We fit out locked indoor switch rooms in factories and offices, where oil-filled units are not allowed.
We need a three-phase cast resin dry-type transformer, open and without an enclosure, to feed the low-voltage board.

1. Quantity: 600 a year.
2. Rating: 315 kVA at 50 Hz, 10 kV to 400 V, vector group Dyn11, without fans. With its own fans running, 400 kVA continuously. Room air reaches 40 °C; the windings may rise by 100 K on average.
3. The ratio is adjustable by ±5% in steps of 2.5%, with the supply off, from the front and with a spanner.
4. Impedance is 6%, within a tenth. The unit survives a short circuit at its low-voltage terminals for 2 s.
5. Losses: at most 850 W unloaded, and 4.1 kW under full load at 120 °C.
6. Test voltages: 28 kV AC and 75 kV impulse on the high-voltage side, 3 kV AC on the low-voltage side.
7. Room: at most 1,400 mm wide, 850 deep and 1,150 high, without the site's cables. Mass at most 1,500 kg.
8. It bolts to four M16 floor anchors on a square of 660 mm. A crane with a four-point spreader lifts it in.
9. Supply cables arrive in front with M10 lugs to DIN 46235. Phase and neutral busbars, 80 mm wide and drilled to DIN 43673, arrive at the top rear. The site's earth conductors take M12 bolts.
10. The site's controller hangs on the wall. It reads three Pt100 sensors and one thermistor trip loop through an M12 A-coded 12-pin plug, and switches 230 V to the fans.

## Design

**What the rating asks of iron and copper**

At 315 kVA the low-voltage (LV) phases carry 455 A and each delta-connected high-voltage (HV) coil 10.5 A. With 6% impedance a short circuit drives 455 / 0.06 = 7.6 kA, with a first peak near 19 kA.

I take 30 LV turns: 231 V / 30 = 7.7 V a turn. The limb has 23,230 mm² of stacked sheet, about 22,300 net, so the flux density is 7.7 / (4.44 x 50 x 0.0223) = 1.56 T. That suits grain-oriented steel. The middle tap needs 10,000 / 231 x 30 = 1,299 HV turns.

**Oblong coils keep the row short**

A round limb of this section is about 178 mm across. With the same insulation its coils would be about 390 wide and stand at a pitch of 418. I make the limb 120 wide and 210 deep, in seven sheet widths. The coils are then 332 wide at a pitch of 360, with 28 of air between them. Round coils would add 174 to the width of the row and at least 40 kg of yoke.

The price is a straight side, which a short circuit pushes inward. Four glass-polyester wedges prop each LV coil on its limb.

**Yokes without holes**

Bolts through the yokes would be the simple way to clamp them. But a 14 mm hole in a 120 mm sheet raises the density there to 1.56 x 120 / 106 = 1.77 T. So the M12 bolts pass beyond the yokes' ends and pull on four clamps of 80 x 40 x 5 tube.

A straight tube would bow off the yoke's middle. Each is therefore cambered by 2.4 over 800 and pulled straight. As a plain arc that costs 210,000 x 20 x 8 x 2.4 / 800² = 126 MPa; I estimate 200 beside the middle pin, so the tube is S355.

**Ten kilovolts in four sections**

One coil over the full height would have 124 turns in each of eleven layers, and up to 2 x 124 x 7.7 = 1.9 kV between neighbouring layers. Four sections have at most 33 turns a layer, so that falls to about 0.5 kV. Strip of 2.8 x 1.9, 4.96 mm² with its rounded corners, carries 2.1 A/mm².

The LV winding is copper foil, 560 x 0.45, in two groups with an 8 mm air duct between them. It carries 1.8 A/mm².

Between HV and LV copper I leave 35 mm, and 33 at the corners of the phase bar. A 2 mm barrier stands in that gap. The gap also sets the impedance, which works out near 6.3%.

**Taps that a spanner can move**

A layer is about one tap step, so the taps come out at mid-height of the two middle sections. Six M8 inserts stand in two columns on the front of each coil. A copper link bridges two neighbours and gives 1,364, 1,331, 1,299, 1,267 or 1,234 turns. To change a step, one bolt and one cap come out and the link swings on its other, slackened bolt.

**Terminals and the delta**

Copper bars of 30 x 5 rise from the coils to insulators 120 long and end in tabs for the M10 lugs. Three sleeved 10 mm rods close the delta. The longest is cranked forward by 100 to pass over the other two, and sets the front of the unit.

Behind, 80 x 6 bars carry 0.95 A/mm². Epoxy insulators brace the phase bars against the star bars, and two more hold the neutral bar on the frame.

**Air for 400 kVA**

Load loss grows to 3.8 x (400 / 315)² = 6.1 kW, or 6.9 with the core, before stray loss. Four bought cross-flow fans give 1,740 m³/h, which that heat warms by about 13 K if all of it passes the coils. One long fan lies in front and one short fan behind each phase, below the coils' edges and blowing upward. The front fan hangs 25 lower, to stay about 120 from the lower HV terminals.

Three Pt100 probes and three thermistors sit in pockets in the LV ducts. The thermistors are in series, so eleven wires reach the 12-pin socket.

**Holding 1,300 kg together**

Six steel tie plates hook on pins in the upper and lower clamps. If two diagonal lugs take the whole weight, one plate may carry 6.4 kN. With about 2 kN of coil pressure, on 14 x 6 mm beside its eye, that gives 100 MPa. Each lug then bears 6,400 / (34 x 10) = 19 MPa beside its hole.

Epoxy blocks with silicone cushions hold the coils at both ends, and twelve M10 screws press them from above.

**Earth beside a live coil**

The resin face is not an earthed screen, so I ask for 90 mm beside it. The bonding bar between the upper and lower clamps bows out and stands 101 off coil A. It is 25 x 8 steel, 200 mm²; 7.6 kA for 2 s needs 7,600 x √2 / 58 = 185 to keep it under 200 °C. Its M5 holes leave 160, and the PVC trunking on it bears less heat, so the bar must be widened and the trunking held off it before release. A copper foil between two packets of the top yoke earths the core.

**How 600 a year are made**

- Core: sheared strip, stacked by hand.
- Frame: sawn tube and laser-cut plate, welded and painted. This needs no large tools.
- HV coils: wound on a collapsible mandrel that is also the inner mould, then cast under vacuum. The mould's face plate draws forward, so the bosses have 8° of draft.
- Blocks: 14,400 a year justify moulds for epoxy gelled under pressure.
- Bars and links: cut, bent and drilled copper, tinned where they bolt.
- Bought: fans, sensors, socket, ducts, sleeves and fasteners.

**Order of assembly**

1. Set the stacked lower yoke and limbs on the base; fit the lower clamps with their tie plates, and wind the limb bands.
2. Bolt the clamps' feet to the base; place the lower blocks.
3. Lower the HV coils, then the barriers, then the LV coils. The LV bars crank out over the HV coil, so the LV coil must come last.
4. Drive in the wedges; add sensors and upper blocks.
5. Lay in the top yoke sheet by sheet, with the earth foil. Fit the upper clamps and tighten the pressure screws.
6. Fit earth bar, terminals, links, fans and wiring; test.

**Check against the brief**

- Quantity: not shown yet; moulds and ovens for 1,800 HV coils a year must still be counted.
- Rating, 100 K rise and 400 kVA with fans: to be tested.
- Vector group: the links put coil A between lines A and B, as Dyn11 asks; polarity to be tested.
- Taps: met; the steps are +5.0, +2.5, 0, -2.5 and -5.0%, set from the front. On the middle coil the spanner works in the 83 mm behind the long delta rod.
- Impedance: near 6.3% by calculation, against 5.4 to 6.6; to be tested.
- Short circuit for 2 s: to be tested, once the bonding bar is widened.
- Load loss: LV 1.4 kW and HV 2.4 kW, 3.8 in all. That leaves 0.3 under the limit for bars and stray loss, still to be worked out; to be tested.
- No-load loss: 620 kg at about 1.2 W/kg gives 750 W; to be tested.
- Test voltages: to be tested.
- Size: met; 1,239 wide over the cable clips on the socket bracket, 751 deep, 1,039 high, against 1,400, 850 and 1,150.
- Mass: estimated at 1,300 kg; to be weighed.
- Anchors: met; four 18 mm holes on 660 x 660.
- Lifting: four lugs with 28 mm holes; to be load tested.
- Terminals and earth: met; 10.5 mm tab holes, four 13.5 mm holes at 40 on each phase and neutral pad, M12 earth bosses.
- Controller: met; eleven of twelve contacts used, fans for 230 V.

Weak spots:

- The clamps press the yokes' middle with only about 0.1 MPa, by estimate, so noise must be measured, and the clamps stiffened if it is high.
- At coil A's top rim the bonding bar's upper arm comes within about 52 of the resin, and the head of its bolt within about 40. The phase bars cross every top rim at about 25, and the lower clamps lie 32 below the bottom rims. The turns lie another 47 down in the resin. This stays open: the field there must be worked out, and the bars raised or barriers added if it is too strong.
- A coil's stack may come out at most 5 too high before its blocks near the top yoke.
- The resin is unsafe to touch; the locked room is the guard.

design.py (build123d, millimetres) builds the pieces and their assembly, and ends with product, the parts list, where each made piece names the folder of its shop programs. Its other words: bodies: what moves as one, the first standing still; joins: how the copies of a body hold; joints: a tree, each at 0 in the pose drawn; stops: copies that meet at the end of a range; order: each copy with the way it comes from, and how far; show: about six seconds of the product at work; yearly: how many are made in a year; spec: the ratings, loads, sizes and flows of such a product; drives: what moves each axis; tools: tool points with their payload; harnesses: wires and cables with their ends, holds and runs, cut to length. Part 1 of 4:

FILE: design.py
"""Three-phase cast resin dry-type transformer: 315 kVA, 10 kV +-2 x 2.5% / 0.4 kV, Dyn11, class F, AN/AF."""

from functools import cache
from itertools import pairwise
from math import acos, asin, atan2, cos, degrees, dist, hypot, radians, sin, tan

from build123d import *


ON_FLOOR = (Align.CENTER, Align.CENTER, Align.MIN)
HANGING = (Align.CENTER, Align.CENTER, Align.MAX)

# ---- Ratings
KVA, HZ, HV_VOLTS, LV_VOLTS = 315, 50, 10000, 400
LV_TURNS, TAP_TURNS = 30, (1364, 1331, 1299, 1267, 1234)  # HV turns at the five places of the tap link, from the top down
HV_ALL_TURNS, HV_TURNS = TAP_TURNS[0], TAP_TURNS[2]
LV_PHASE_VOLTS = round(LV_VOLTS / 3**0.5)
LV_AMPS, HV_COIL_AMPS = round(1000 * KVA / (3 * LV_PHASE_VOLTS)), 1000 * KVA / (3 * HV_VOLTS)

# ---- Layout: phases A, B, C from left to right, high voltage (HV) in front, low voltage (LV) behind
PITCH = 360
LIMB_X = (-PITCH, 0, PITCH)
MID_Z = 542  # middle of the core window and of the coils
COIL_H = 590
COIL_TOP = MID_Z + COIL_H / 2
ARC_FRONT, ARC_REAR = -46, 62  # centres of the oblong coils' ends; the rear one leaves room for the LV bars

# ---- Core: packets as (sheet width, outer face from the middle); the yokes are flat toward the window
PACKETS = [(120, 72), (115, 77), (110, 81), (100, 88), (90, 93), (75, 99), (60, 105)]
CORE_W, CORE_Y = PACKETS[0][0], PACKETS[-1][1]
BOOK_T, LAP_STEP, LAP_STEPS = 6, 3, 5  # the core is stacked two sheets to a step; a step is drawn as a whole book
WINDOW_H = 656
WINDOW_BOTTOM, WINDOW_TOP = MID_Z - WINDOW_H / 2, MID_Z + WINDOW_H / 2
STRIP_W, STRIP_T = PACKETS[-1][0], 4
TIE_W, TIE_T, TIE_END = 35, 6, 30
BAND_W, BAND_T, BAND_PITCH, BAND_COUNT = 25, 1, 153, 5
LINER_L, LINER_FROM, LINER_NOTCH = 820, 22, 38
STRIP_L = WINDOW_H + 2 * LINER_FROM
STRAP_X, STRAP_W, STRAP_T, STRAP_RISE, STRAP_BEND, STRAP_THREAD = -127, 30, 0.3, 16, 3, 5
STRAP_Y, STRAP_FROM = PACKETS[2][1], 40  # its end lies 60 deep between two packets of the top yoke, where the clamps press them
STRAP_BOLT_Y, STRAP_END = 129, 8

# ---- Clamps: rectangular tube
TUBE_H, TUBE_W, TUBE_WALL, TUBE_R = 80, 40, 5, 7.5
UPPER_L, LOWER_L = 1120, 1090
CLAMP_IN = CORE_Y + STRIP_T + TIE_T
CLAMP_Y, CLAMP_OUT = CLAMP_IN + TUBE_W / 2, CLAMP_IN + TUBE_W
UPPER_Z, LOWER_Z = 937, 175
UPPER_TOP, UPPER_BOTTOM = UPPER_Z + TUBE_H / 2, UPPER_Z - TUBE_H / 2
LOWER_TOP, LOWER_BOTTOM = LOWER_Z + TUBE_H / 2, LOWER_Z - TUBE_H / 2
INSULATOR_Z = 941
UPPER_PIN_Z, LOWER_PIN_Z = INSULATOR_Z, 165  # the upper front tie pins also carry the HV insulators
TIE_PIN_HOLE, TIE_PIN_PLAY, TIE_PIN_BEVEL, TIE_PIN_LEAD, TIE_EYE = 20, 0.2, 2, 1, 21  # the eyes allow for the scatter of welded pins and stacked limbs
TIE_PIN_D, TIE_PIN_L = TIE_PIN_HOLE - TIE_PIN_PLAY, TUBE_W + TIE_T - TIE_PIN_PLAY
TIE_Z, TIE_SPAN = (UPPER_PIN_Z + LOWER_PIN_Z) / 2, UPPER_PIN_Z - LOWER_PIN_Z - TIE_EYE + TIE_PIN_D  # the pressure screws take up the pins' play
STUD_L, STUD_IN, STUD_THREAD, STUD_DRILL = 30, 13, 16, 22  # the insulator's stud and its hole in the pin
YOKE_BOLT_L, YOKE_BOLT_THREAD = 330, 39  # cut down from the stock length of 340; 12 N m, which presses the yokes and spares the tubes
UPPER_BOLTS = [(side * x, z) for side in (-1, 1) for x, z in ((437, 20), (480, -20))]
LOWER_BOLTS = [(side * 432, z) for side in (-1, 1) for z in (20, -20)]
# No bolt passes through a yoke. Each clamp is set convex toward it at three places, and is drawn as its end bolts pull it straight:
# so it presses the yoke's middle with about 0.1 MPa and its corners with 0.3 to 0.4
CAMBER, CAMBER_SPAN, CAMBER_X = 2.4, 800, (-180, 0, 180)  # rise of the free clamp over that span, +-0.2
LASH_X, LASH_Z, LASH_D = 520, 10, 28
SPARE_TOP_X, SPARE_REAR_AT = (-545, -495), (-545, 22)  # spare M8 holes in the upper clamps' left ends, for a controller or an enclosure
LUG_X, LUG_Y, LUG_W, LUG_H, LUG_T, LUG_R, LUG_HOLE, LUG_HOLE_Z = 305, 141, 62, 60, 10, 15, 28, 29

# ---- Base
GAUGE = 660
BASE_W, BASE_H, BASE_WEB = 100, 48, 5.3  # rolled channel GB/T 706 no. 10
BASE_FRONT, BASE_REAR = -340, 380
BASE_FLANGE, BASE_SLOPE, BASE_ROOT_R, BASE_TOE_R = 8.5, 0.1, 8.5, 4.2
ANCHOR_D, ANCHOR_Y = 18, [(BASE_FRONT + BASE_REAR + side * GAUGE) / 2 for side in (-1, 1)]  # M16 on a square of the gauge, outside fans and rail
FOOT_L, FOOT_W, FOOT_T, FOOT_R, FOOT_Y = 96, 84, 10, 5, 148
FOOT_BOLT_X, FOOT_BOLT_Y = 18, 174
LEG_L, BEARER_L = LOWER_BOTTOM - BASE_H - FOOT_T, 200
YOKE_PAD_L, YOKE_PAD_T = 195, WINDOW_BOTTOM - CORE_W - BASE_H - TUBE_W
EARTH_END, EARTH_Z, EARTH_THREAD, EARTH_BOSS_D, EARTH_BOSS_L = 25, 24, 12, 22, 12

# ---- Bonding bar: earths the upper frame and the core, and carries the trunking 100 clear of coil A (a cast 10 kV coil's face asks for 90)
BOND_W, BOND_T, BOND_BEND, BOND_END = 25, 8, 12, 15  # 7.6 kA for 2 s needs 140 mm2 of steel
BOND_X, BOND_REACH, BOND_TURN = -530, 85, 55  # it stands out from the rear clamps' left ends, turned away from the coil
NUT_PLATE_W, NUT_PLATE_T = 25, 10
OVERALL_W = 1239  # from the socket bracket to the upper clamps' right ends

# ---- LV coil: foil in two groups of turns with an air duct between them
LV_R, LV_GROUP, LV_DUCT, LV_FOIL_H, LV_FOIL_T = 76, 9, 8, 560, 0.45
LV_BUILD = 2 * LV_GROUP + LV_DUCT
LV_FLAT = 126  # flat of the bore, on which the start bar lies
LV_CROSSOVER, FORMER_T, WRAP_T, STICK_W, STICK_R = 20, 2, 1, 6, 1
STICK_PITCH, STICK_FRONT_STEP, STICK_REAR_STEP, STICK_FLAT_X = 25, 18, 16, (18, 38)  # along the sides, degrees round the ends, and under the bar
WEDGE_W, WEDGE_T = 16, LV_R - FORMER_T - CORE_W / 2 - BAND_T  # a slack wedge is packed out with glass tape
LV_OUT = LV_R + LV_BUILD + WRAP_T
DUCT_R = LV_R + LV_GROUP + LV_DUCT / 2
BARRIER_R, BARRIER_T, BARRIER_H, BARRIER_PLAY = 117, 2, 595, 0.6  # midway between the LV and the HV coil

# ---- HV coil: glass-covered strip in four sections, cast in resin
# A section has ten layers of 32 or 33 turns and a last one of 16. So a layer is one tap step, and finish and taps all lie at mid-height.
# Sections 1 and 2, and 3 and 4, are wound in opposite senses with their starts joined at the bore: the current enters by one finish and leaves by the other.
HV_STRIP, HV_LAYERS = (2.8, 1.9), 11
HV_BORE, HV_R, HV_EDGE = 134, 166, 2
HV_SKIN, MESH_T, MESH_COLLAR, MESH_COLLAR_H = 3, 1, 10, 16
LAYER_T = (HV_R - HV_BORE - 2 * HV_SKIN) / HV_LAYERS
SECTION_H, SECTION_Z, SECTION_FLAT, SECTION_FLAT_W = 110, (-193, -67, 67, 193), -213, 60
PAD_Y, PAD_W, PAD_R = -240, 100, 6
BOSS_H, BOSS_DRAFT, TERMINAL_BOSS_D, TAP_BOSS_D = 21, 8, 36, 28
INSERT_L, INSERT_R, INSERT_PROUD, INSERT_THREAD, INSERT_DRILL = 30, 1, 1, 20, 25
KNURL_FROM, KNURL_SHORT, WAIST_FROM, WAIST_W, WAIST_DEPTH = 4, 2, 22, 4, 1.5  # the knurl ends short of the waist
TERMINAL_THREAD, TAP_THREAD = 10, 8
INSERT_D = {TAP_THREAD: 16, TERMINAL_THREAD: 20}
CONTACT_Y = PAD_Y - BOSS_H - INSERT_PROUD
TERMINAL_Z = 230
TAP_X, TAP_STEP, TAP_COUNT = 23, 20, 6
TAPS = [(TAP_X if k % 2 else -TAP_X, ((TAP_COUNT - 1) / 2 - k) * TAP_STEP) for k in range(TAP_COUNT)]  # the link bridges two neighbours
# Leads as (insert, joint on the winding, layers under the outermost). The left taps serve section 3 and the right ones section 2:
# the top pair are their finishes, and each tap further down leaves out one more layer
LINE_RUNS = [((0, TERMINAL_Z), (0, SECTION_Z[3]), 0), ((0, -TERMINAL_Z), (0, SECTION_Z[0]), 0)]
TAP_RUNS = [(tap, ((k // 2 - 1) * TAP_X, SECTION_Z[2 - k % 2]), k // 2) for k, tap in enumerate(TAPS)]
COIL_LEAD_W, COIL_LEAD_T, COIL_LEAD_HEAD, COIL_LEAD_FOOT, COIL_LEAD_BEND = 4, 1.5, 14, 9, 1.5
TAP_WELL, MESH_WINDOW = (12, 14), (58, 400)  # where turns and mesh part round the leads
JUMPER_L, JUMPER_FOOT, JUMPER_BEND = 60, 18, 6
JUMPER_Z, SECTION_GAP = (SECTION_Z[2] + SECTION_Z[3]) / 2, SECTION_Z[3] - SECTION_Z[2] - SECTION_H
TAP_LINK_W, TAP_LINK_T, TAP_SPAN = 20, 3, hypot(2 * TAP_X, TAP_STEP)
TAP_ANGLE = degrees(atan2(TAP_STEP, 2 * TAP_X))
CAP_D, CAP_TOP_D, CAP_H, CAP_R, CAP_SHANK = 20, 16, 9, 3, 10

# ---- Support blocks: four under and four over each coil, each in line with a clamp
BLOCK_W, BLOCK_H, BLOCK_END, BLOCK_SEAT, BLOCK_R, BLOCK_DRAFT = 40, 27.5, 174, 126, 3, 1
RELIEF_H, RELIEF_TO, RELIEF_RAMP = 6, 107, 2  # the block's back is stepped where it passes the yoke, so that a coil's stack may come out 5 too high
CUSHION_T, CUSHION_SQUEEZE, CUSHION_R = 5, 0.5, 3  # two thirds of a turn of the pressure screws squeeze each cushion by a tenth
RIB_W, RIB_H, RIB_R, RIB_TAPER, COIL_PLAY = 24, 14, 4, 12, 2  # wound coils vary by the play; the taper leads them in from 3 further off
RIB_FROM, RIB_TO = LV_OUT + COIL_PLAY, HV_BORE - COIL_PLAY  # the rib sets the least gap between the coils
SLOT_FROM, SLOT_TO = BARRIER_R - BARRIER_PLAY, BARRIER_R + BARRIER_T + BARRIER_PLAY  # flares to 9 at its mouth, and draws the limp barrier into shape
SEAT_PLAY, DOWEL_HOLE_L = 0.3, 16
DISC_D, DISC_T, DISC_PROUD, PRESSURE_THREAD, PRESSURE_SCREW_L = 26, 4, 1, 10, 40
DOWEL_D, DOWEL_L, DOWEL_GRIP = 10, 18, 0.03  # the seat is reamed under size by the grip
FRONT_ANGLE = degrees(asin((CLAMP_Y + ARC_FRONT) / BLOCK_SEAT))
REAR_ANGLE = degrees(asin((CLAMP_Y - ARC_REAR) / BLOCK_SEAT))
BLOCK_TOP = COIL_TOP + CUSHION_T - CUSHION_SQUEEZE + BLOCK_H
BARRIER_Z = (BARRIER_H - COIL_H) / 2 - CUSHION_T + CUSHION_SQUEEZE  # it stands on the floors of the lower slots

# ---- HV connections
LINK_D, LINK_T, LINK_FLAT, LINK_FLAT_W, LINK_END, LINK_TAPER = 10, 4, 35, 19.6, 13, 12
LINK_HOLE, LINK_SLOT = 11, 3  # both holes are slots, so that a link takes up 4 either way between two coils
LINK_OFFSET, LINK_RAMP, LINK_FOOT_R, LINK_CREST_R, LINK_BEND_AT = 100, 55, 20, 70, 45  # the bends keep clear of the flattened ends
SHORT_SPAN, LONG_SPAN = hypot(PITCH, 2 * TERMINAL_Z), hypot(2 * PITCH, 2 * TERMINAL_Z)
SLEEVE_T, LINK_SLEEVE_T, LINK_SLEEVE_BORE = 1, 2, 9.7  # the shrunk sleeve squeezes its rod, and is drawn that far into it
INSULATOR_L, INSULATOR_D, INSULATOR_TIP_D, INSULATOR_EDGE = 120, 48, 42, 3  # 120 of air to earth for 75 kV impulse, IEC 60071-2
INSULATOR_INSERT_L, INSULATOR_INSERT_R, INSULATOR_PROUD = 50, 8, 2  # the insert reaches through the lead's sleeve
LEAD_W, LEAD_T, LEAD_END, LEAD_HOLE = 30, 5, 15, 10.5  # half-hard bar; the tab takes a DIN 46235 cable lug M10
LEAD_BOLT_HOLE, LEAD_WINDOW = 13, 24  # the holes take up 3 either way between coil and insulator; the sleeve is punched out for washer and insert
LEAD_RISE = INSULATOR_Z - MID_Z - TERMINAL_Z
LEAD_SET, LEAD_SET_Z = CLAMP_OUT + INSULATOR_L + CONTACT_Y - LINK_T, (45, 110)  # it leans out to the insulator's head
LEAD_KNEE, LEAD_ARM, LEAD_TAB, LEAD_BEND, LEAD_SLEEVE_Z = 200, 50, 40, 5, (30, 192)
LEAD_ARM_SLOPE, LEAD_TAB_SLOPE = 10, 45  # the arm rises, the tab falls

# ---- LV connections
BAR_W, BAR_T, BAR_Z, BAR_BEND = 80, 6, 998, 8
PHASE_PAD_Z = 992
BAR_HOLE, BAR_HOLE_PITCH = 13.5, 40  # DIN 43673 bar end 80
STAR_HOLE, STAR_PITCH = 11, 36
NEUTRAL_PAD_X = -90
POST_X, POST_Y, POST_W, POST_H, POST_T, POST_R = 180, 141, 40, 46, 6, 8
STANDOFF_D, STANDOFF_H, STANDOFF_END_D, STANDOFF_COLLAR_H, STANDOFF_DRAFT, STANDOFF_BOLT, SPACER_Z = 50, 50, 40, 20, 5, 10, 916
STANDOFF_INSERT = (STANDOFF_BOLT, 22, INSERT_R, 14)  # thread, length, end radius, start of the waist
STANDOFF_DEPTHS = (17.2, 19.5)  # tapped and drilled
WASHER_WINDOW, STANDOFF_WINDOW = 22, 42  # punched out of the sleeves, so that the bolts clamp bare metal
NEUTRAL_Y = POST_Y + POST_T + STANDOFF_H  # front faces of the three layers of bars
STAR_Y = NEUTRAL_Y + BAR_T
PHASE_Y = STAR_Y + BAR_T + STANDOFF_H
STAR_STEP_Z, PHASE_STEP_Z, BAR_SLEEVE_Z = 881, 866, (841, 950)

# ---- Cross-flow fans: one long one in front, one to a phase behind
FAN_Y, FAN_Z, FAN_DEPTH, FAN_H = 252, 150, 126, 104
FRONT_FAN_L, REAR_FAN_L = 1000, 304  # between the end plates
FRONT_FAN_IN, FRONT_FAN_DROP = 25, 25  # its brackets hang under the clamp, so that it clears the lower HV terminals by 120
FAN_SHEET, FAN_FLANGE, FAN_SLOT, FAN_SLOT_Y, FAN_BEAD_D, FAN_SCREW_D, FAN_SCREW_H = 1.5, 15, (14, 6), 49, 3.6, 7, 2.5
FRONT_FAN_CORNER = 36  # cut off the long fan's end plates
SCROLL_SCREW_IN, SCROLL_SCREW_TILT = 6, -57
FAN_BOLT, FAN_BOLT_X, FAN_BOLT_Y, FAN_NUT_D, FAN_NUT_H = 5, 8, 22, 9, 6
SCROLL = [(14, 50), (20, 50), (21, 44), (40, 27), (51, 0), (46, -50), (-58, -50)]
TONGUE = [(-58, 50), (-36, 25), (-58, 22)]
FAN_SCREWS = [SCROLL[2], (48, -30), TONGUE[1]]
GUARD_W, GUARD_WIRE, GUARD_PITCH, GUARD_ROWS = 72, 1.2, 8, 7
IMPELLER_D, IMPELLER_BORE, IMPELLER_RIM, IMPELLER_BAY = 80, 62, 1, 125
BLADES, BLADE_T, BLADE_SWEEP, BLADE_CAMBER = 24, 0.8, 12, 1.5
FAN_SHAFT_D, MOTOR_D, MOTOR_L, BEARING_D, BEARING_L, FAN_END_GAP = 8, 72, 42, 36, 12, 4
MOTOR_EDGE, SHAFT_PLAY, SHAFT_FLOAT = 5, 0.06, 0.2
FAN_BOX, FAN_BOX_AT, FRONT_BOX_RADII, REAR_BOX_RADII = (26, 32, 46), (44, 12), (12, 7), (5, 4)
BRACKET_W, BRACKET_T, BRACKET_REACH, BRACKET_BEND, BRACKET_HOLE = 60, 5, 130, 6, 6.6
BRACKET_Z = FAN_Z - FAN_H / 2 - BRACKET_T
BRACKET_H = LOWER_BOTTOM - BRACKET_Z + FRONT_FAN_DROP
BRACKET_HOLE_X = (PITCH - REAR_FAN_L) / 2 - FAN_BOLT_X
FRONT_BRACKET_X = FRONT_FAN_L / 2 + FAN_BOLT_X - BRACKET_HOLE_X
END_BRACKET_X = PITCH + REAR_FAN_L / 2 + FAN_BOLT_X - BRACKET_HOLE_X
RAIL_L, RAIL_W, RAIL_END_TIE = LOWER_L, 40, 12
TIE_SLOT, TIE_SLOT_EDGE, BRACKET_TIE_Y, RAIL_TIE_X = (12, 5), 7.5, 27, (-70, 15, 100)  # for cable ties

# ---- Temperature sensors and their wiring; the controller hangs on the room's wall, outside the live zone
PROBE_D, PROBE_L, PROBE_TIP_R, PROBE_HEAD_D, PROBE_HEAD_H, PROBE_ANGLE = 4.5, 50, 1, 7.5, 5, 56
POCKET_L, POCKET_R, POCKET_WALL = 100, 2, 1.5
DUCT_L, DUCT_W, DUCT_WALL, DUCT_Z, DUCT_SLOT, DUCT_SLOT_PITCH = 630, 25, 1.5, 910, (6, 12), 12
DUCT_SCREW_X, DUCT_SLIT = (-270, -90, 90, 270), 2.5  # the slits let the leads into the slots from the lid's side
TRUNK_W, TRUNK_D, TRUNK_Z, TRUNK_LID_Z, TRUNK_END = 20, 12, (210, 840), (230, 790), 10
TRUNK_SCREW_Z, TRUNK_TIE_Z = (TRUNK_Z[0] + TRUNK_END, sum(TRUNK_Z) / 2, TRUNK_Z[1] - TRUNK_END), (800, 200)
TRUNK_SCREW_X, TRUNK_CABLE_X = -3.5, 4.5  # from the middle, so that the cable passes beside the screws' heads
CLIP_W, CLIP_T, CLIP_REACH, CLIP_END, TRIP_LOOM_D, PROBE_LOOM_D = 10, 0.8, 10, 15, 2.5, 4
TRIP_CLIP_X, TRIP_Y, PROBE_CLIP_X = (300, 180, 60, -60, -180, -300, -420), -CLAMP_IN - TUBE_R, -415
TRIP_X, TRIP_BOLT_Z = UPPER_BOLTS[1]  # the thermistors' loom crosses to the rear along this yoke bolt
REAR_CLIP_X, REAR_CLIP_Y = -488, 128  # its screw stands beside the support block
# An angle on the bonding bar, above the coils' tops: its panel takes the sensors' socket, and its arm leads both cables away from coil A by their jackets
PANEL_Z, PANEL_H, PANEL_T, PANEL_BEND, PANEL_R = 867, 48, 3, 3, 4
PANEL_BOLT, PANEL_BOLT_Z, PANEL_REACH, ARM_L = 5, (851, 866), 48, 120
JACKET_CLIP_OFF, JACKET_CLIP_Z, SENSOR_CLIP_D, FEED_CLIP_D = 112, 6, 6, 5.5  # each clip is 0.3 under its cable
SOCKET_X, SOCKET_Z, SOCKET_HOLE = 30, PANEL_Z + JACKET_CLIP_Z, 16.2  # panel socket M12 A, IEC 61076-2-101, fitted from the rear
SOCKET_THREAD, SOCKET_MATE, SOCKET_FACE, SOCKET_TAIL, SOCKET_DEEP, SOCKET_CORE = 16, 12, 10, 9, 9, 8.4
SOCKET_FLANGE_D, SOCKET_FLANGE_T, SOCKET_EDGE, SOCKET_PLAY, SOCKET_KEYWAY = 20, 3, 0.4, 0.06, (0.7, 0.9)
SOCKET_NUT_FLATS, SOCKET_NUT_H, SOCKET_NUT_Z, SOCKET_NUT_PLAY = 19, 3, 2, 0.08
SOCKET_RINGS = ((3.15, 9, 110), (1.2, 3, 90))  # contacts, as (radius, count, first angle)
SOCKET_CONTACT_D, SOCKET_CONTACT_BORE, SOCKET_CONTACT_IN, SOCKET_CUP_L = 1.16, 0.8, 0.8, 4

# ---- Blank warning labels and terminal markers
LABEL_T, LABEL_R = 0.2, 2
PAD_LABEL, PAD_LABEL_Z, TRIANGLE_SIDE, TRIANGLE_Z = (82, 66), 695, 60, 684
REAR_LABEL, REAR_LABEL_Z, PROBE_LABEL, PROBE_LABEL_Z = (66, 104), 600, (150, 36), 790
FAN_LABEL, REAR_FAN_LABEL = (200, 50), (180, 50)
BAR_MARKER_D, BAR_MARKER_DROP = 18, 21
TAP_MARKER_D, TAP_MARKER_X, TAP_MARKER_RISE = 13, 39, 21
LEAD_MARKER, LEAD_MARKER_Z = (28, 20), 900

# ---- Fasteners, by thread
HEX_FLATS = {5: 8, 8: 13, 10: 16, 12: 18}
HEAD_H = {5: 3.5, 8: 5.3, 10: 6.4, 12: 7.5}
NUT_H = {10: 8.4, 12: 10.8}
THREAD_PITCH = {4: 0.7, 5: 0.8, 8: 1.25, 10: 1.5, 12: 1.75}
TAP_DRILL, DRILL_POINT = {4: 3.3, 5: 4.2, 8: 6.8, 10: 8.5, 12: 10.2}, 140
M4_HOLE, M5_HOLE, M8_HOLE, M12_HOLE, CHAMFER, BOLT_TIP = 4.5, 5.5, 9, 14, 0.5, 0.6
WASHER = {4: (4.3, 9, 0.8), 5: (5.3, 10, 1), 8: (8.4, 16, 1.6), 10: (10.5, 20, 2), 12: (13, 24, 2.5)}  # bore, outside, thickness
LARGE_WASHER = (10.5, 30, 2.5)
PAN_THREAD, PAN_L, PAN_HEAD_D, PAN_HEAD_H, PAN_HEAD_R, PAN_RECESS = 4, 8, 8, 3.1, 1.7, (4.4, 1, 4)
SPRING_WASHER = {4: (4.4, 7.6, 0.9), 5: (5.4, 9.2, 1.2), 8: (8.8, 14.8, 2), 10: (11.1, 18.1, 2.2), 12: (13.1, 21.1, 2.5)}


# ======== Shared shapes


def polar(r, angle):
    return r * cos(radians(angle)), r * sin(radians(angle))


def front_face(x, y, z):
    """A seat on a face that looks forward."""
    return Location((x, y, z), (90, 0, 0))


def rear_face(x, y, z):
    """A seat on a face that looks to the rear."""
    return Location(Plane((x, y, z), x_dir=(-1, 0, 0), z_dir=(0, 1, 0)))


def under_face(x, y, z):
    """A seat on a face that looks down."""
    return Location((x, y, z), (180, 0, 0))


def oblong(r, rear_flat=None):
    """A coil's outline at radius r, with a flat where a bar lies."""
    with BuildSketch() as outline:
        with Locations((0, (ARC_FRONT + ARC_REAR) / 2)):
            SlotCenterToCenter(ARC_REAR - ARC_FRONT, 2 * r, rotation=90)
        if rear_flat:
            with Locations((0, rear_flat)):
                Rectangle(2 * r, r, align=(Align.CENTER, Align.MIN), mode=Mode.SUBTRACT)
    return outline.sketch


def padded(r, centre, pad_y, pad_w):
    """A coil's outline at radius r with a flat pad at one end, whose flanks are tangent to the barrel."""
    reach, far = abs(pad_y - centre), ARC_FRONT + ARC_REAR - centre
    way = (pad_y - centre) / reach
    along, across = polar(r, degrees(atan2(pad_w / 2, reach) + acos(r / hypot(pad_w / 2, reach))))
    with BuildSketch() as outline:
        with BuildLine():
            Line((-pad_w / 2, pad_y), (pad_w / 2, pad_y))
            ThreePointArc((-r, far), (0, far - way * r), (r, far))
            for side in (-1, 1):
                flank = Line((side * pad_w / 2, pad_y), (side * across, centre + way * along))
                RadiusArc(flank @ 1, (side * r, centre), side * way * r)
                Line((side * r, centre), (side * r, far))
        make_face()
    return outline.sketch


def bent_bar(points, radius, width, thickness, cover=0):
    """Flat bar along a centre line of (y, z) points; radius is the inside one, and cover a sleeve's wall."""
    with BuildPart() as bar:
        with BuildLine(Plane.YZ) as path:
            FilletPolyline(*points, radius=radius + thickness / 2)
        start, second = (Vector(0, *point) for point in points[:2])
        with BuildSketch(Plane(start, x_dir=(1, 0, 0), z_dir=second - start)):
            Rectangle(width + 2 * cover, thickness + 2 * cover)
        sweep(path=path.wire())
    return bar.part


def plate(length, width, thickness):
    with BuildPart() as flat:
        Box(length, width, thickness, align=ON_FLOOR)
    return flat.part


def ring(bore, outside, height):
    with BuildPart() as tube:
        with BuildSketch():
            Circle(outside / 2)
            Circle(bore / 2, mode=Mode.SUBTRACT)
        extrude(amount=height)
    return tube.part


def pin(d, length, edge, align=ON_FLOOR):
    with BuildPart() as rod:
        Cylinder(d / 2, length, align=align)
        chamfer(rod.edges().filter_by(GeomType.CIRCLE), edge)
    return rod.part


def blind_thread(thread, tapped_depth, drilled_depth):
    """The room of a tapped hole under z = 0, with its countersink and the drill's point."""
    major, core, mouth = thread / 2, TAP_DRILL[thread] / 2, CHAMFER / 2
    point = drilled_depth + core / tan(radians(DRILL_POINT / 2))
    with BuildPart() as room:
        with BuildSketch(Plane.XZ):
            Polygon((0, 0), (0, -point), (core, -drilled_depth), (core, -tapped_depth), (major, -tapped_depth), (major, -mouth), (major + mouth, 0), align=None)
        revolve()
    return room.part


def insert_blank(thread, length=INSERT_L, end_radius=INSERT_R, waist=WAIST_FROM):
    """The contact face is z = 0. The resin grips the knurled barrel against turning and the waist against pull; the rounded end eases the field."""
    d = INSERT_D[thread]
    with BuildPart() as blank:
        Cylinder(d / 2, length, align=HANGING)
        fillet(blank.edges().sort_by(Axis.Z)[0], end_radius)
        with Locations((0, 0, -waist - WAIST_W)):
            add(ring(d - 2 * WAIST_DEPTH, d + 1, WAIST_W), mode=Mode.SUBTRACT)
    return blank.part


def insert(thread, *shape, depths=(INSERT_THREAD, INSERT_DRILL)):
    with BuildPart() as bush:
        add(insert_blank(thread, *shape))
        add(blind_thread(thread, *depths), mode=Mode.SUBTRACT)
    return bush.part


# ======== Core


def books(start, end):
    """The core's books of sheets from y = start to end, as (front face, rear face, sheet width, shift of the mitres)."""
    middle = PACKETS[0][1]
    faces = sorted({*range(-middle, middle, BOOK_T), *(side * y for _, y in PACKETS for side in (-1, 1))})
    for k, (front, rear) in enumerate(pairwise(faces)):
        width = next(w for w, y in PACKETS if max(-front, rear) <= y)
        lapped = width >= PACKETS[-3][0]  # the two packets that lie in the clamp liners have plain mitres
        if rear > start and front < end:
            yield max(front, start), min(rear, end), width, (k % LAP_STEPS - LAP_STEPS // 2) * LAP_STEP if lapped else 0


@cache
def stacked(sheet, start=-CORE_Y, end=CORE_Y):
    """A step-lap stack of sheets square to y, from start to end; sheet(w, lap) is the outline of a sheet of width w."""
    with BuildPart() as stack:
        for front, rear, width, lap in books(start, end):
            with BuildSketch(Plane.XZ.offset(-front)):
                Polygon(*sheet(width, lap), align=None)
            extrude(amount=rear - front, dir=(0, 1, 0))
    return stack.part


def yoke_sheet(w, lap):
    outline = [(-PITCH + w / 2, 0), (-w / 2, 0), (0, w / 2), (w / 2, 0), (PITCH - w / 2, 0), (PITCH + w / 2, w), (-PITCH - w / 2, w)]
    return [(x + lap, z) for x, z in outline]


def outer_limb_sheet(w, lap):
    h = WINDOW_H / 2
    return [(x, z - lap) for x, z in [(-w / 2, -h), (w / 2, -h - w), (w / 2, h + w), (-w / 2, h)]]


def centre_limb_sheet(w, lap):
    h = WINDOW_H / 2
    point = [(w / 2, h + lap), (lap, h + w / 2), (-w / 2, h - lap)]
    return point + [(-x, -z) for x, z in point]


def make_yoke():
    return stacked(yoke_sheet)


def make_top_yoke():
    """The same whole sheets as below, laid in by hand over the coils: those in front of the earth strap."""
    return stacked(yoke_sheet, end=STRAP_Y)


def make_top_yoke_cheek():
    """The top yoke's packets behind the earth strap, which takes the place of one sheet."""
    # The clamps close the sheets round the strap; they are drawn flat
    return stacked(yoke_sheet, start=STRAP_Y + STRAP_T)


def make_outer_limb():
    return stacked(outer_limb_sheet)


def make_centre_limb():
    return stacked(centre_limb_sheet)


def make_limb_strip():
    return plate(STRIP_W, STRIP_L, STRIP_T)


def make_tie_plate():
    """Hooks over a pin of the upper and of the lower clamp; it carries the coils' pressure and the lifted weight."""
    with BuildPart() as tie:
        Box(TIE_W, TIE_SPAN + 2 * TIE_END, TIE_T, align=ON_FLOOR)
        with GridLocations(0, TIE_SPAN, 1, 2):
            Hole(TIE_EYE / 2)
    return tie.part


def make_tie_pin():
    """Passes through both walls of a clamp into a tie plate. It is welded in its bevel and dressed flush with the outer face, z = 0."""
    with BuildPart() as tie_pin:
        Cylinder(TIE_PIN_D / 2, TIE_PIN_L, align=HANGING)
        tip, head = tie_pin.edges().filter_by(GeomType.CIRCLE).sort_by(Axis.Z)
        chamfer(tip, TIE_PIN_LEAD)
        chamfer(head, TIE_PIN_BEVEL)
    return tie_pin.part


def make_tapped_tie_pin():
    with BuildPart() as tie_pin:
        add(make_tie_pin())
        add(blind_thread(TERMINAL_THREAD, STUD_THREAD, STUD_DRILL), mode=Mode.SUBTRACT)
    return tie_pin.part


def make_limb_band():
    corners = [(w / 2, y) for w, y in PACKETS[:4]] + [(STRIP_W / 2, CORE_Y + STRIP_T), (TIE_W / 2, CLAMP_IN)]
    half = corners + [(-x, y) for x, y in reversed(corners)]
    taut = half + [(-x, -y) for x, y in half]
    with BuildPart() as band:
        with BuildSketch():
            Polygon(*taut, align=None)
            offset(amount=BAND_T)
            Polygon(*taut, align=None, mode=Mode.SUBTRACT)
        extrude(amount=BAND_W / 2, both=True)
    return band.part


def make_clamp_liner():
    """Insulates a clamp from the yoke and fills the yoke's two outer steps."""
    (w3, y3), (w2, y2), (w1, y1) = PACKETS[-3:]
    with BuildPart() as liner:
        with BuildSketch(Plane.YZ):
            Polygon((y1, LINER_FROM), (CLAMP_IN, LINER_FROM), (CLAMP_IN, w3), (y2, w3), (y2, w1), (y1, w1), align=None)
            Polygon((y2, w2), (y2, w3), (y3, w3), (y3, w2), align=None)
        extrude(amount=LINER_L / 2, both=True)
        with Locations([(x, CLAMP_IN - TIE_T / 2, 0) for x in LIMB_X]):
            Box(LINER_NOTCH, TIE_T, w3, align=ON_FLOOR, mode=Mode.SUBTRACT)
    return liner.part


def strap_path():
    """From the top of the rear clamp, in a loop, down into the yoke."""
    y, foot = STRAP_Y + STRAP_T / 2, STRAP_T / 2
    return [(STRAP_BOLT_Y + STRAP_END, foot), (CLAMP_IN, foot), (CLAMP_IN, STRAP_RISE), (y, STRAP_RISE), (y, WINDOW_TOP + STRAP_FROM - UPPER_TOP)]


def make_core_earth_strap():
    """Foil, laid between two bared sheets while the top yoke is stacked; the yoke bolts then pinch it."""
    with BuildPart() as strap:
        add(bent_bar(strap_path(), STRAP_BEND, STRAP_W, STRAP_T))
        with Locations((0, STRAP_BOLT_Y, 0)):
            Hole(M5_HOLE / 2)
    return strap.part


# ======== Frame


def tube(length):
    """Clamp tube along x, standing on its narrow side."""
    with BuildPart() as section:
        with BuildSketch(Plane.YZ):
            RectangleRounded(TUBE_W, TUBE_H, TUBE_R)
            RectangleRounded(TUBE_W - 2 * TUBE_WALL, TUBE_H - 2 * TUBE_WALL, TUBE_R - TUBE_WALL, mode=Mode.SUBTRACT)
        extrude(amount=length / 2, both=True)
    return section.part


# M4 holes for the duct and the cable clips: in the outer wall as (x, height over the tube's middle), in the underside as (x, y from the middle)
UPPER_REAR_TAPS = [(x, DUCT_Z - UPPER_Z) for x in DUCT_SCREW_X] + [(PROBE_CLIP_X, DUCT_Z + CLIP_REACH - UPPER_Z)]
FRONT_CLIP_TAPS, REAR_CLIP_TAPS = [(x, TRIP_Y - CLIP_REACH + CLAMP_Y) for x in TRIP_CLIP_X], [(REAR_CLIP_X - CLIP_REACH, REAR_CLIP_Y - CLAMP_Y)]


def block_seats(side):
    """Where along a clamp its six support blocks bear; side is -1 in front and 1 behind."""
    return [x + way * polar(BLOCK_SEAT, REAR_ANGLE if side > 0 else FRONT_ANGLE)[0] for x in LIMB_X for way in (-1, 1)]


def tie_pin_seats(upper):
    return [(x, UPPER_PIN_Z - UPPER_Z if upper else LOWER_PIN_Z - LOWER_Z) for x in LIMB_X]


def clamp(side, upper, outer_taps=(), under_taps=()):
    with BuildPart() as beam:
        add(tube(UPPER_L if upper else LOWER_L))
        with Locations([front_face(x, 0, z) for x, z in (UPPER_BOLTS if upper else LOWER_BOLTS)]):
            Hole(M12_HOLE / 2)
        with Locations([front_face(x, 0, z) for x, z in tie_pin_seats(upper)]):
            Hole(TIE_PIN_HOLE / 2)
        # Toward the coils: M10 for the pressure screws above, reamed for the dowels below
        with Locations([(x, 0, -TUBE_H / 2 if upper else TUBE_H / 2) for x in block_seats(side)]):
            Cylinder((PRESSURE_THREAD if upper else DOWEL_D - DOWEL_GRIP) / 2, 2 * TUBE_R, mode=Mode.SUBTRACT)
        for seat in [front_face(x, side * TUBE_W / 2, z) for x, z in outer_taps] + [under_face(x, y, -TUBE_H / 2) for x, y in under_taps]:
            with Locations(seat):
                Hole(PAN_THREAD / 2, TUBE_R)
        if side > 0:
            with Locations(under_face(BOND_X, 0, -TUBE_H / 2)):
                Hole(M12_HOLE / 2, TUBE_R)  # for the bonding bar
    return beam.part


def make_upper_front_clamp():
    with BuildPart() as beam:
        add(clamp(-1, True, under_taps=FRONT_CLIP_TAPS))
        with Locations([(x, 0, TUBE_H / 2) for x in SPARE_TOP_X]):
            Hole(M8_HOLE / 2, TUBE_R)
    return beam.part


def make_upper_rear_clamp():
    with BuildPart() as beam:
        add(clamp(1, True, UPPER_REAR_TAPS, REAR_CLIP_TAPS))
        with Locations([front_face(x, 0, LASH_Z) for x in (-LASH_X, LASH_X)]):
            Hole(LASH_D / 2)
        with Locations(front_face(SPARE_REAR_AT[0], 0, SPARE_REAR_AT[1])):
            Hole(M8_HOLE / 2)
        with Locations((STRAP_X, STRAP_BOLT_Y - CLAMP_Y, TUBE_H / 2)):
            Hole(STRAP_THREAD / 2, TUBE_R)  # for the core's earth strap
    return beam.part


def make_lower_front_clamp():
    return clamp(-1, False)


def make_lower_rear_clamp():
    return clamp(1, False)


def ear(width, height, thickness, corner, hole, hole_height):
    with BuildPart() as lug:
        with BuildSketch() as outline:
            Rectangle(width, height, align=(Align.CENTER, Align.MIN))
            fillet(outline.vertices().group_by(Axis.Y)[-1], corner)
            with Locations((0, hole_height)):
                Circle(hole / 2, mode=Mode.SUBTRACT)
        extrude(amount=thickness)
    return lug.part


def make_lifting_lug():
    return ear(LUG_W, LUG_H, LUG_T, LUG_R, LUG_HOLE, LUG_HOLE_Z)


def make_neutral_post():
    return ear(POST_W, POST_H, POST_T, POST_R, STAR_HOLE, BAR_Z - UPPER_TOP)


def bond_path():
    """A bow from the underside of the lower rear clamp to that of the upper one; the origin is on the floor, under its two bolts."""
    out, low, high = BOND_REACH + BOND_T / 2, LOWER_BOTTOM - BOND_T / 2, UPPER_BOTTOM - BOND_T / 2
    return [(-BOND_END, low), (out, low), (out, high), (-BOND_END, high)]


def make_bonding_bar():
    with BuildPart() as bar:
        add(bent_bar(bond_path(), BOND_BEND, BOND_W, BOND_T))
        with Locations((0, 0, LOWER_BOTTOM), (0, 0, UPPER_BOTTOM)):
            Hole(M12_HOLE / 2, BOND_T)
        with Locations([rear_face(TRUNK_SCREW_X, BOND_REACH + BOND_T, z) for z in TRUNK_SCREW_Z]):
            Hole(PAN_THREAD / 2, BOND_T)
        with Locations([rear_face(0, BOND_REACH + BOND_T, z) for z in PANEL_BOLT_Z]):
            Hole(PANEL_BOLT / 2, BOND_T)
    return bar.part


ARM_TAPS = [(side * (JACKET_CLIP_Z + CLIP_REACH), PANEL_REACH, JACKET_CLIP_OFF) for side in (1, -1)]


def socket_bracket_path():
    """Across the bonding bar's outer face (origin) to the rear, then outward."""
    middle = PANEL_T / 2
    return [(-BOND_W / 2, middle), (PANEL_REACH + middle, middle), (PANEL_REACH + middle, ARM_L)]


def make_socket_bracket():
    """Its panel lies on z = 0, and x is upright."""
    with BuildPart() as bracket:
        add(bent_bar(socket_bracket_path(), PANEL_BEND, PANEL_H, PANEL_T))
        fillet(bracket.edges().filter_by(Axis.Z).group_by(Axis.Y)[0] + bracket.edges().filter_by(Axis.Y).group_by(Axis.Z)[-1], PANEL_R)
        with Locations([(z - PANEL_Z, 0) for z in PANEL_BOLT_Z]):
            Hole(M5_HOLE / 2)
        with Locations((SOCKET_Z - PANEL_Z, SOCKET_X)):
            Hole(SOCKET_HOLE / 2)
        with Locations([front_face(*place) for place in ARM_TAPS]):
            Hole(PAN_THREAD / 2, PANEL_T)
    return bracket.part


def make_nut_plate():
    """Takes a bolt of the bonding bar inside a clamp, whose walls keep it from turning."""
    with BuildPart() as nut:
        Box(NUT_PLATE_W, NUT_PLATE_W, NUT_PLATE_T, align=ON_FLOOR)
        Hole(EARTH_THREAD / 2)
    return nut.part


def make_clamp_leg():
    return tube(LEG_L)


def make_foot_plate():
    with BuildPart() as foot:
        with BuildSketch():
            RectangleRounded(FOOT_L, FOOT_W, FOOT_R)
            with Locations([(x, FOOT_BOLT_Y - FOOT_Y) for x in (-FOOT_BOLT_X, FOOT_BOLT_X)], (0, CLAMP_Y - FOOT_Y)):
                Circle(M12_HOLE / 2, mode=Mode.SUBTRACT)  # two bolts, and a vent for the leg
        extrude(amount=FOOT_T)
    return foot.part


# One channel serves either side: the boss is welded to whichever of these faces outward
EARTH_POINTS = [Location((side * BASE_W / 2, end + side * EARTH_END, EARTH_Z), (0, side * 90, 0)) for side, end in ((-1, BASE_REAR), (1, BASE_FRONT))]


def channel_section():
    """Stands on the toes of its tapered flanges."""
    gauge_line = (BASE_H - BASE_WEB) / 2
    toe, root = (BASE_W / 2 - BASE_FLANGE + way * BASE_SLOPE * gauge_line for way in (1, -1))
    half = [(root, BASE_H - BASE_WEB), (toe, 0), (BASE_W / 2, 0), (BASE_W / 2, BASE_H)]
    with BuildSketch() as section:
        Polygon(*half, *[(-x, z) for x, z in reversed(half)], align=None)
        fillet(section.vertices().group_by(Axis.Y)[1], BASE_ROOT_R)
        fillet(section.vertices().group_by(Axis.Y)[0].sort_by(Axis.X)[1:3], BASE_TOE_R)
    return section.sketch


def make_base_channel():
    with BuildPart() as channel:
        extrude(Plane.XZ.offset(-BASE_FRONT) * channel_section(), amount=BASE_REAR - BASE_FRONT, dir=(0, 1, 0))
        with GridLocations(2 * FOOT_BOLT_X, 2 * FOOT_BOLT_Y, 2, 2):
            Hole(M12_HOLE / 2)
        with Locations([(0, y) for y in ANCHOR_Y]):
            Hole(ANCHOR_D / 2)
        with Locations(EARTH_POINTS):
            Hole(EARTH_THREAD / 2, BASE_W / 2)
    return channel.part


def make_earth_boss():
    with BuildPart() as boss:
        add(ring(EARTH_THREAD, EARTH_BOSS_D, EARTH_BOSS_L))
        mouths, rims = boss.edges().filter_by(GeomType.CIRCLE).group_by(SortBy.RADIUS)
        chamfer(mouths, CHAMFER / 2)
        chamfer(rims, CHAMFER)
    return boss.part


def make_yoke_bearer():
    return tube(BEARER_L)


def make_yoke_pad():
    return plate(TUBE_H, YOKE_PAD_L, YOKE_PAD_T)


def bracket_path():
    middle = BRACKET_T / 2
    return [(BRACKET_REACH, middle), (middle, middle), (middle, BRACKET_H)]


def make_fan_bracket():
    with BuildPart() as bracket:
        add(bent_bar(bracket_path(), BRACKET_BEND, BRACKET_W, BRACKET_T))
        with Locations((0, FAN_Y - CLAMP_OUT, 0)):
            with GridLocations(2 * BRACKET_HOLE_X, 2 * FAN_BOLT_Y, 2, 2):
                Hole(BRACKET_HOLE / 2)
        with BuildSketch():
            with Locations([(side * (BRACKET_W / 2 - TIE_SLOT_EDGE), BRACKET_TIE_Y) for side in (-1, 1)]):
                SlotOverall(*TIE_SLOT, rotation=90)
        extrude(amount=BRACKET_T, mode=Mode.SUBTRACT)
    return bracket.part


def make_fan_rail():
    with BuildPart() as rail:
        with BuildSketch():
            Rectangle(RAIL_L, RAIL_W)
            with Locations([(x + dx, RAIL_W / 2 - TIE_SLOT_EDGE) for x in LIMB_X for dx in RAIL_TIE_X]):
                SlotOverall(*TIE_SLOT, mode=Mode.SUBTRACT)
            with Locations((RAIL_L / 2 - TIE_SLOT_EDGE, RAIL_END_TIE - RAIL_W / 2)):
                SlotOverall(*TIE_SLOT, rotation=90, mode=Mode.SUBTRACT)
        extrude(amount=BRACKET_T)
    return rail.part


# ======== Coil supports


def make_support_block():
    """Lies along a coil's radius (x); its rib stands between LV and HV coil and is slotted for the barrier."""
    with BuildPart() as block:
        with BuildSketch(Plane.XY.offset(BLOCK_H)):
            with Locations(((LV_R + BLOCK_END) / 2, 0)):
                RectangleRounded(BLOCK_END - LV_R, BLOCK_W, BLOCK_R)
        extrude(amount=-BLOCK_H, taper=BLOCK_DRAFT)
        with BuildSketch(Plane.XZ):
            Polygon((LV_R, 0), (RELIEF_TO + RELIEF_RAMP, 0), (RELIEF_TO, RELIEF_H), (LV_R, RELIEF_H), align=None)
        extrude(amount=BLOCK_W / 2, both=True, mode=Mode.SUBTRACT)
        for start, end in ((RIB_FROM, SLOT_FROM), (SLOT_TO, RIB_TO)):
            with BuildSketch(Plane.XY.offset(BLOCK_H)):
                with Locations(((start + end) / 2, 0)):
                    RectangleRounded(end - start, RIB_W, RIB_R)
            extrude(amount=RIB_H, taper=RIB_TAPER)
        with Locations(under_face(BLOCK_SEAT, 0, 0)):
            CounterBoreHole((DOWEL_D + SEAT_PLAY) / 2, (DISC_D + SEAT_PLAY) / 2, DISC_T - DISC_PROUD, DOWEL_HOLE_L)  # dowel below, pressure disc above
    return block.part


def make_block_cushion():
    with BuildPart() as cushion:
        with BuildSketch():
            with Locations(((LV_R + HV_R) / 2, 0)):
                RectangleRounded(HV_R - LV_R, BLOCK_W, CUSHION_R)
            with Locations(((RIB_FROM + RIB_TO) / 2, 0)):
                RectangleRounded(RIB_TO - RIB_FROM, RIB_W, CUSHION_R, mode=Mode.SUBTRACT)
        extrude(amount=CUSHION_T)
    return cushion.part


def make_pressure_disc():
    with BuildPart() as disc:
        Cylinder(DISC_D / 2, DISC_T, align=ON_FLOOR)
    return disc.part


# ======== LV coil (origin: the limb's axis at mid-height)


def lv_outline(build):
    return oblong(LV_R + build, rear_flat=LV_FLAT + build)


def lv_section():
    with BuildSketch() as section:
        add(lv_outline(LV_BUILD))
        add(lv_outline(LV_GROUP + LV_DUCT), mode=Mode.SUBTRACT)
        add(lv_outline(LV_GROUP))
        add(lv_outline(0), mode=Mode.SUBTRACT)
        with Locations((0, LV_FLAT + LV_BUILD / 2)):
            Rectangle(LV_CROSSOVER, LV_DUCT)  # the foil crosses the duct between the two bars
    return section.sketch


def make_lv_winding():
    with BuildPart() as winding:
        extrude(lv_section(), amount=LV_FOIL_H / 2, both=True)
    return winding.part


def make_lv_end_seal():
    with BuildPart() as seal:
        extrude(lv_section(), amount=(COIL_H - LV_FOIL_H) / 2)
    return seal.part


def make_lv_former():
    with BuildPart() as former:
        with BuildSketch():
            add(oblong(LV_R, rear_flat=LV_FLAT - BAR_T))
            add(oblong(LV_R - FORMER_T, rear_flat=LV_FLAT - BAR_T - FORMER_T), mode=Mode.SUBTRACT)
        extrude(amount=COIL_H / 2, both=True)
    return former.part


def make_lv_wrap():
    """The coil's outer insulation; it binds the finish bar to the foil against short-circuit forces."""
    taut = padded(LV_R + LV_BUILD, ARC_REAR, LV_FLAT + LV_BUILD + BAR_T, BAR_W)
    with BuildPart() as wrap:
        with BuildSketch():
            add(taut)
            offset(amount=WRAP_T)
            add(taut, mode=Mode.SUBTRACT)
        extrude(amount=COIL_H / 2, both=True)
    return wrap.part


def stick(thickness, width):
    with BuildPart() as bar:
        with BuildSketch():
            RectangleRounded(thickness, width, STICK_R)
        extrude(amount=COIL_H / 2, both=True)
    return bar.part

def make_duct_stick():
    return stick(LV_DUCT, STICK_W)


def make_limb_wedge():
    """Props a straight side of the LV coil on the limb's bands against the inward force of a short circuit."""
    return stick(WEDGE_T, WEDGE_W)


def make_probe_pocket():
    with BuildPart() as pocket:
        with BuildSketch():
            RectangleRounded(LV_DUCT, LV_DUCT, POCKET_R)
            offset(amount=-POCKET_WALL, mode=Mode.SUBTRACT)
        extrude(amount=-POCKET_L)
    return pocket.part


def oblong_tube(r, wall, height):
    with BuildPart() as cylinder:
        with BuildSketch():
            add(oblong(r + wall))
            add(oblong(r), mode=Mode.SUBTRACT)
        extrude(amount=height / 2, both=True)
    return cylinder.part


def make_barrier():
    return oblong_tube(BARRIER_R, BARRIER_T, BARRIER_H)


# LV bars as (front face in the coil, height of the step, front face at the top); their origin is on the floor
STAR_RUN = (LV_FLAT - BAR_T, STAR_STEP_Z, STAR_Y)
PHASE_RUN = (LV_FLAT + LV_BUILD, PHASE_STEP_Z, PHASE_Y)
BAR_BOTTOM = MID_Z - LV_FOIL_H / 2


def crank_path(run, bottom, top):
    low, step, high = run[0] + BAR_T / 2, run[1], run[2] + BAR_T / 2
    return [(low, bottom), (low, step), (high, step), (high, top)]


def cranked_bar(run, bottom, top, cover=0):
    return bent_bar(crank_path(run, bottom, top), BAR_BEND, BAR_W, BAR_T, cover)


def lv_bar(run, pad_z, hole, hole_pitch):
    """Bare where it is welded to the foil, sleeved over its crank, and tinned at its pad."""
    with BuildPart() as bar:
        add(cranked_bar(run, BAR_BOTTOM, pad_z + BAR_W / 2))
        with Locations(front_face(0, run[2], pad_z)):
            with GridLocations(hole_pitch, hole_pitch, 2, 2):
                Hole(hole / 2, BAR_T)
        with Locations(front_face(0, run[2], SPACER_Z)):
            Hole(STAR_HOLE / 2, BAR_T)
    return bar.part


def sleeve_windows():
    """What is punched out of a sleeve at a standoff, which lies toward +z from the bar's middle."""
    with BuildPart() as windows:
        Cylinder(STANDOFF_WINDOW / 2, BAR_T, align=ON_FLOOR)
        Cylinder(WASHER_WINDOW / 2, BAR_T, align=HANGING)
    return windows.part


def make_lv_bar_sleeve(run, standoff_face):
    with BuildPart() as sleeve:
        add(cranked_bar(run, *BAR_SLEEVE_Z, SLEEVE_T))
        add(cranked_bar(run, *BAR_SLEEVE_Z), mode=Mode.SUBTRACT)
        with Locations(standoff_face(0, run[2] + BAR_T / 2, SPACER_Z)):
            add(sleeve_windows(), mode=Mode.SUBTRACT)
    return sleeve.part


def make_star_bar():
    return lv_bar(STAR_RUN, BAR_Z, STAR_HOLE, STAR_PITCH)


def make_phase_bar():
    return lv_bar(PHASE_RUN, PHASE_PAD_Z, BAR_HOLE, BAR_HOLE_PITCH)


def make_neutral_bar():
    with BuildPart() as bar:
        Box(2 * PITCH + BAR_W, BAR_W, BAR_T, align=ON_FLOOR)
        with Locations([(x, 0) for x in LIMB_X]):
            with GridLocations(STAR_PITCH, STAR_PITCH, 2, 2):
                Hole(STAR_HOLE / 2)
        with Locations((NEUTRAL_PAD_X, 0)):
            with GridLocations(BAR_HOLE_PITCH, BAR_HOLE_PITCH, 2, 2):
                Hole(BAR_HOLE / 2)
        with GridLocations(2 * POST_X, 0, 2, 1):
            Hole(STAR_HOLE / 2)
    return bar.part


def make_neutral_sleeve(left_pad, right_pad):
    """Covers the neutral bar between two pads."""
    with BuildPart() as sleeve:
        with BuildSketch(Plane.YZ.offset(left_pad + BAR_W / 2)):
            with Locations((0, BAR_T / 2)):
                RectangleRounded(BAR_W + 2 * SLEEVE_T, BAR_T + 2 * SLEEVE_T, SLEEVE_T)
                Rectangle(BAR_W, BAR_T, mode=Mode.SUBTRACT)
        extrude(amount=right_pad - left_pad - BAR_W)
        with Locations([(x, 0, BAR_T / 2) for x in (-POST_X, POST_X)]):
            add(sleeve_windows(), mode=Mode.SUBTRACT)
    return sleeve.part


STANDOFF_ENDS = [under_face(0, 0, 0), Pos(0, 0, STANDOFF_H)]


def make_standoff_insert():
    return insert(*STANDOFF_INSERT, depths=STANDOFF_DEPTHS)


def make_lv_insulator():
    """Braces two bars, or holds the neutral off its post; a spanner holds the collar while the bolts are tightened."""
    neck = (STANDOFF_H - STANDOFF_COLLAR_H) / 2
    with BuildPart() as post:
        with BuildSketch(Plane.XY.offset(STANDOFF_H / 2)):
            RegularPolygon(STANDOFF_D / 2, 8)
        extrude(amount=STANDOFF_COLLAR_H / 2, both=True)
        with Locations(STANDOFF_ENDS):
            Cone(STANDOFF_END_D / 2 + neck * tan(radians(STANDOFF_DRAFT)), STANDOFF_END_D / 2, neck, align=HANGING)
            add(insert_blank(*STANDOFF_INSERT), mode=Mode.SUBTRACT)
    return post.part


# ======== HV coil (origin: the limb's axis at mid-height)

TERMINAL_SEATS = [front_face(0, CONTACT_Y, z) for z in (TERMINAL_Z, -TERMINAL_Z)]
TAP_SEATS = [front_face(x, CONTACT_Y, z) for x, z in TAPS]
COIL_LEAD_SEATS = [Location((x, CONTACT_Y + INSERT_L, z), (0, degrees(atan2(to_x - x, to_z - z)), 0)) for (x, z), (to_x, to_z), _ in LINE_RUNS + TAP_RUNS]
JUMPER_SEATS = [Pos(HV_BORE + HV_SKIN + HV_STRIP[1] / 2, (ARC_FRONT + ARC_REAR) / 2, side * JUMPER_Z) for side in (-1, 1)]
END_SECTION_SEATS, TAPPED_SECTION_SEATS = ([Pos(0, 0, SECTION_Z[k]) for k in pair] for pair in ((0, 3), (1, 2)))


def section_outline():
    """The layers bulge behind the pad, where the turns cross over."""
    return padded(HV_R - HV_SKIN, ARC_FRONT, SECTION_FLAT, SECTION_FLAT_W)


def make_hv_section():
    with BuildPart() as section:
        with BuildSketch():
            add(section_outline())
            add(oblong(HV_BORE + HV_SKIN), mode=Mode.SUBTRACT)
        extrude(amount=SECTION_H / 2, both=True)
    return section.part


def make_tapped_hv_section():
    """Two wells lay the tapped turns bare, one and two layers down."""
    with BuildPart() as section:
        add(make_hv_section())
        for _, (x, _), layers in TAP_RUNS[2::2]:
            with Locations(front_face(x, SECTION_FLAT, 0)):
                Box(*TAP_WELL, layers * LAYER_T, align=HANGING, mode=Mode.SUBTRACT)
    return section.part
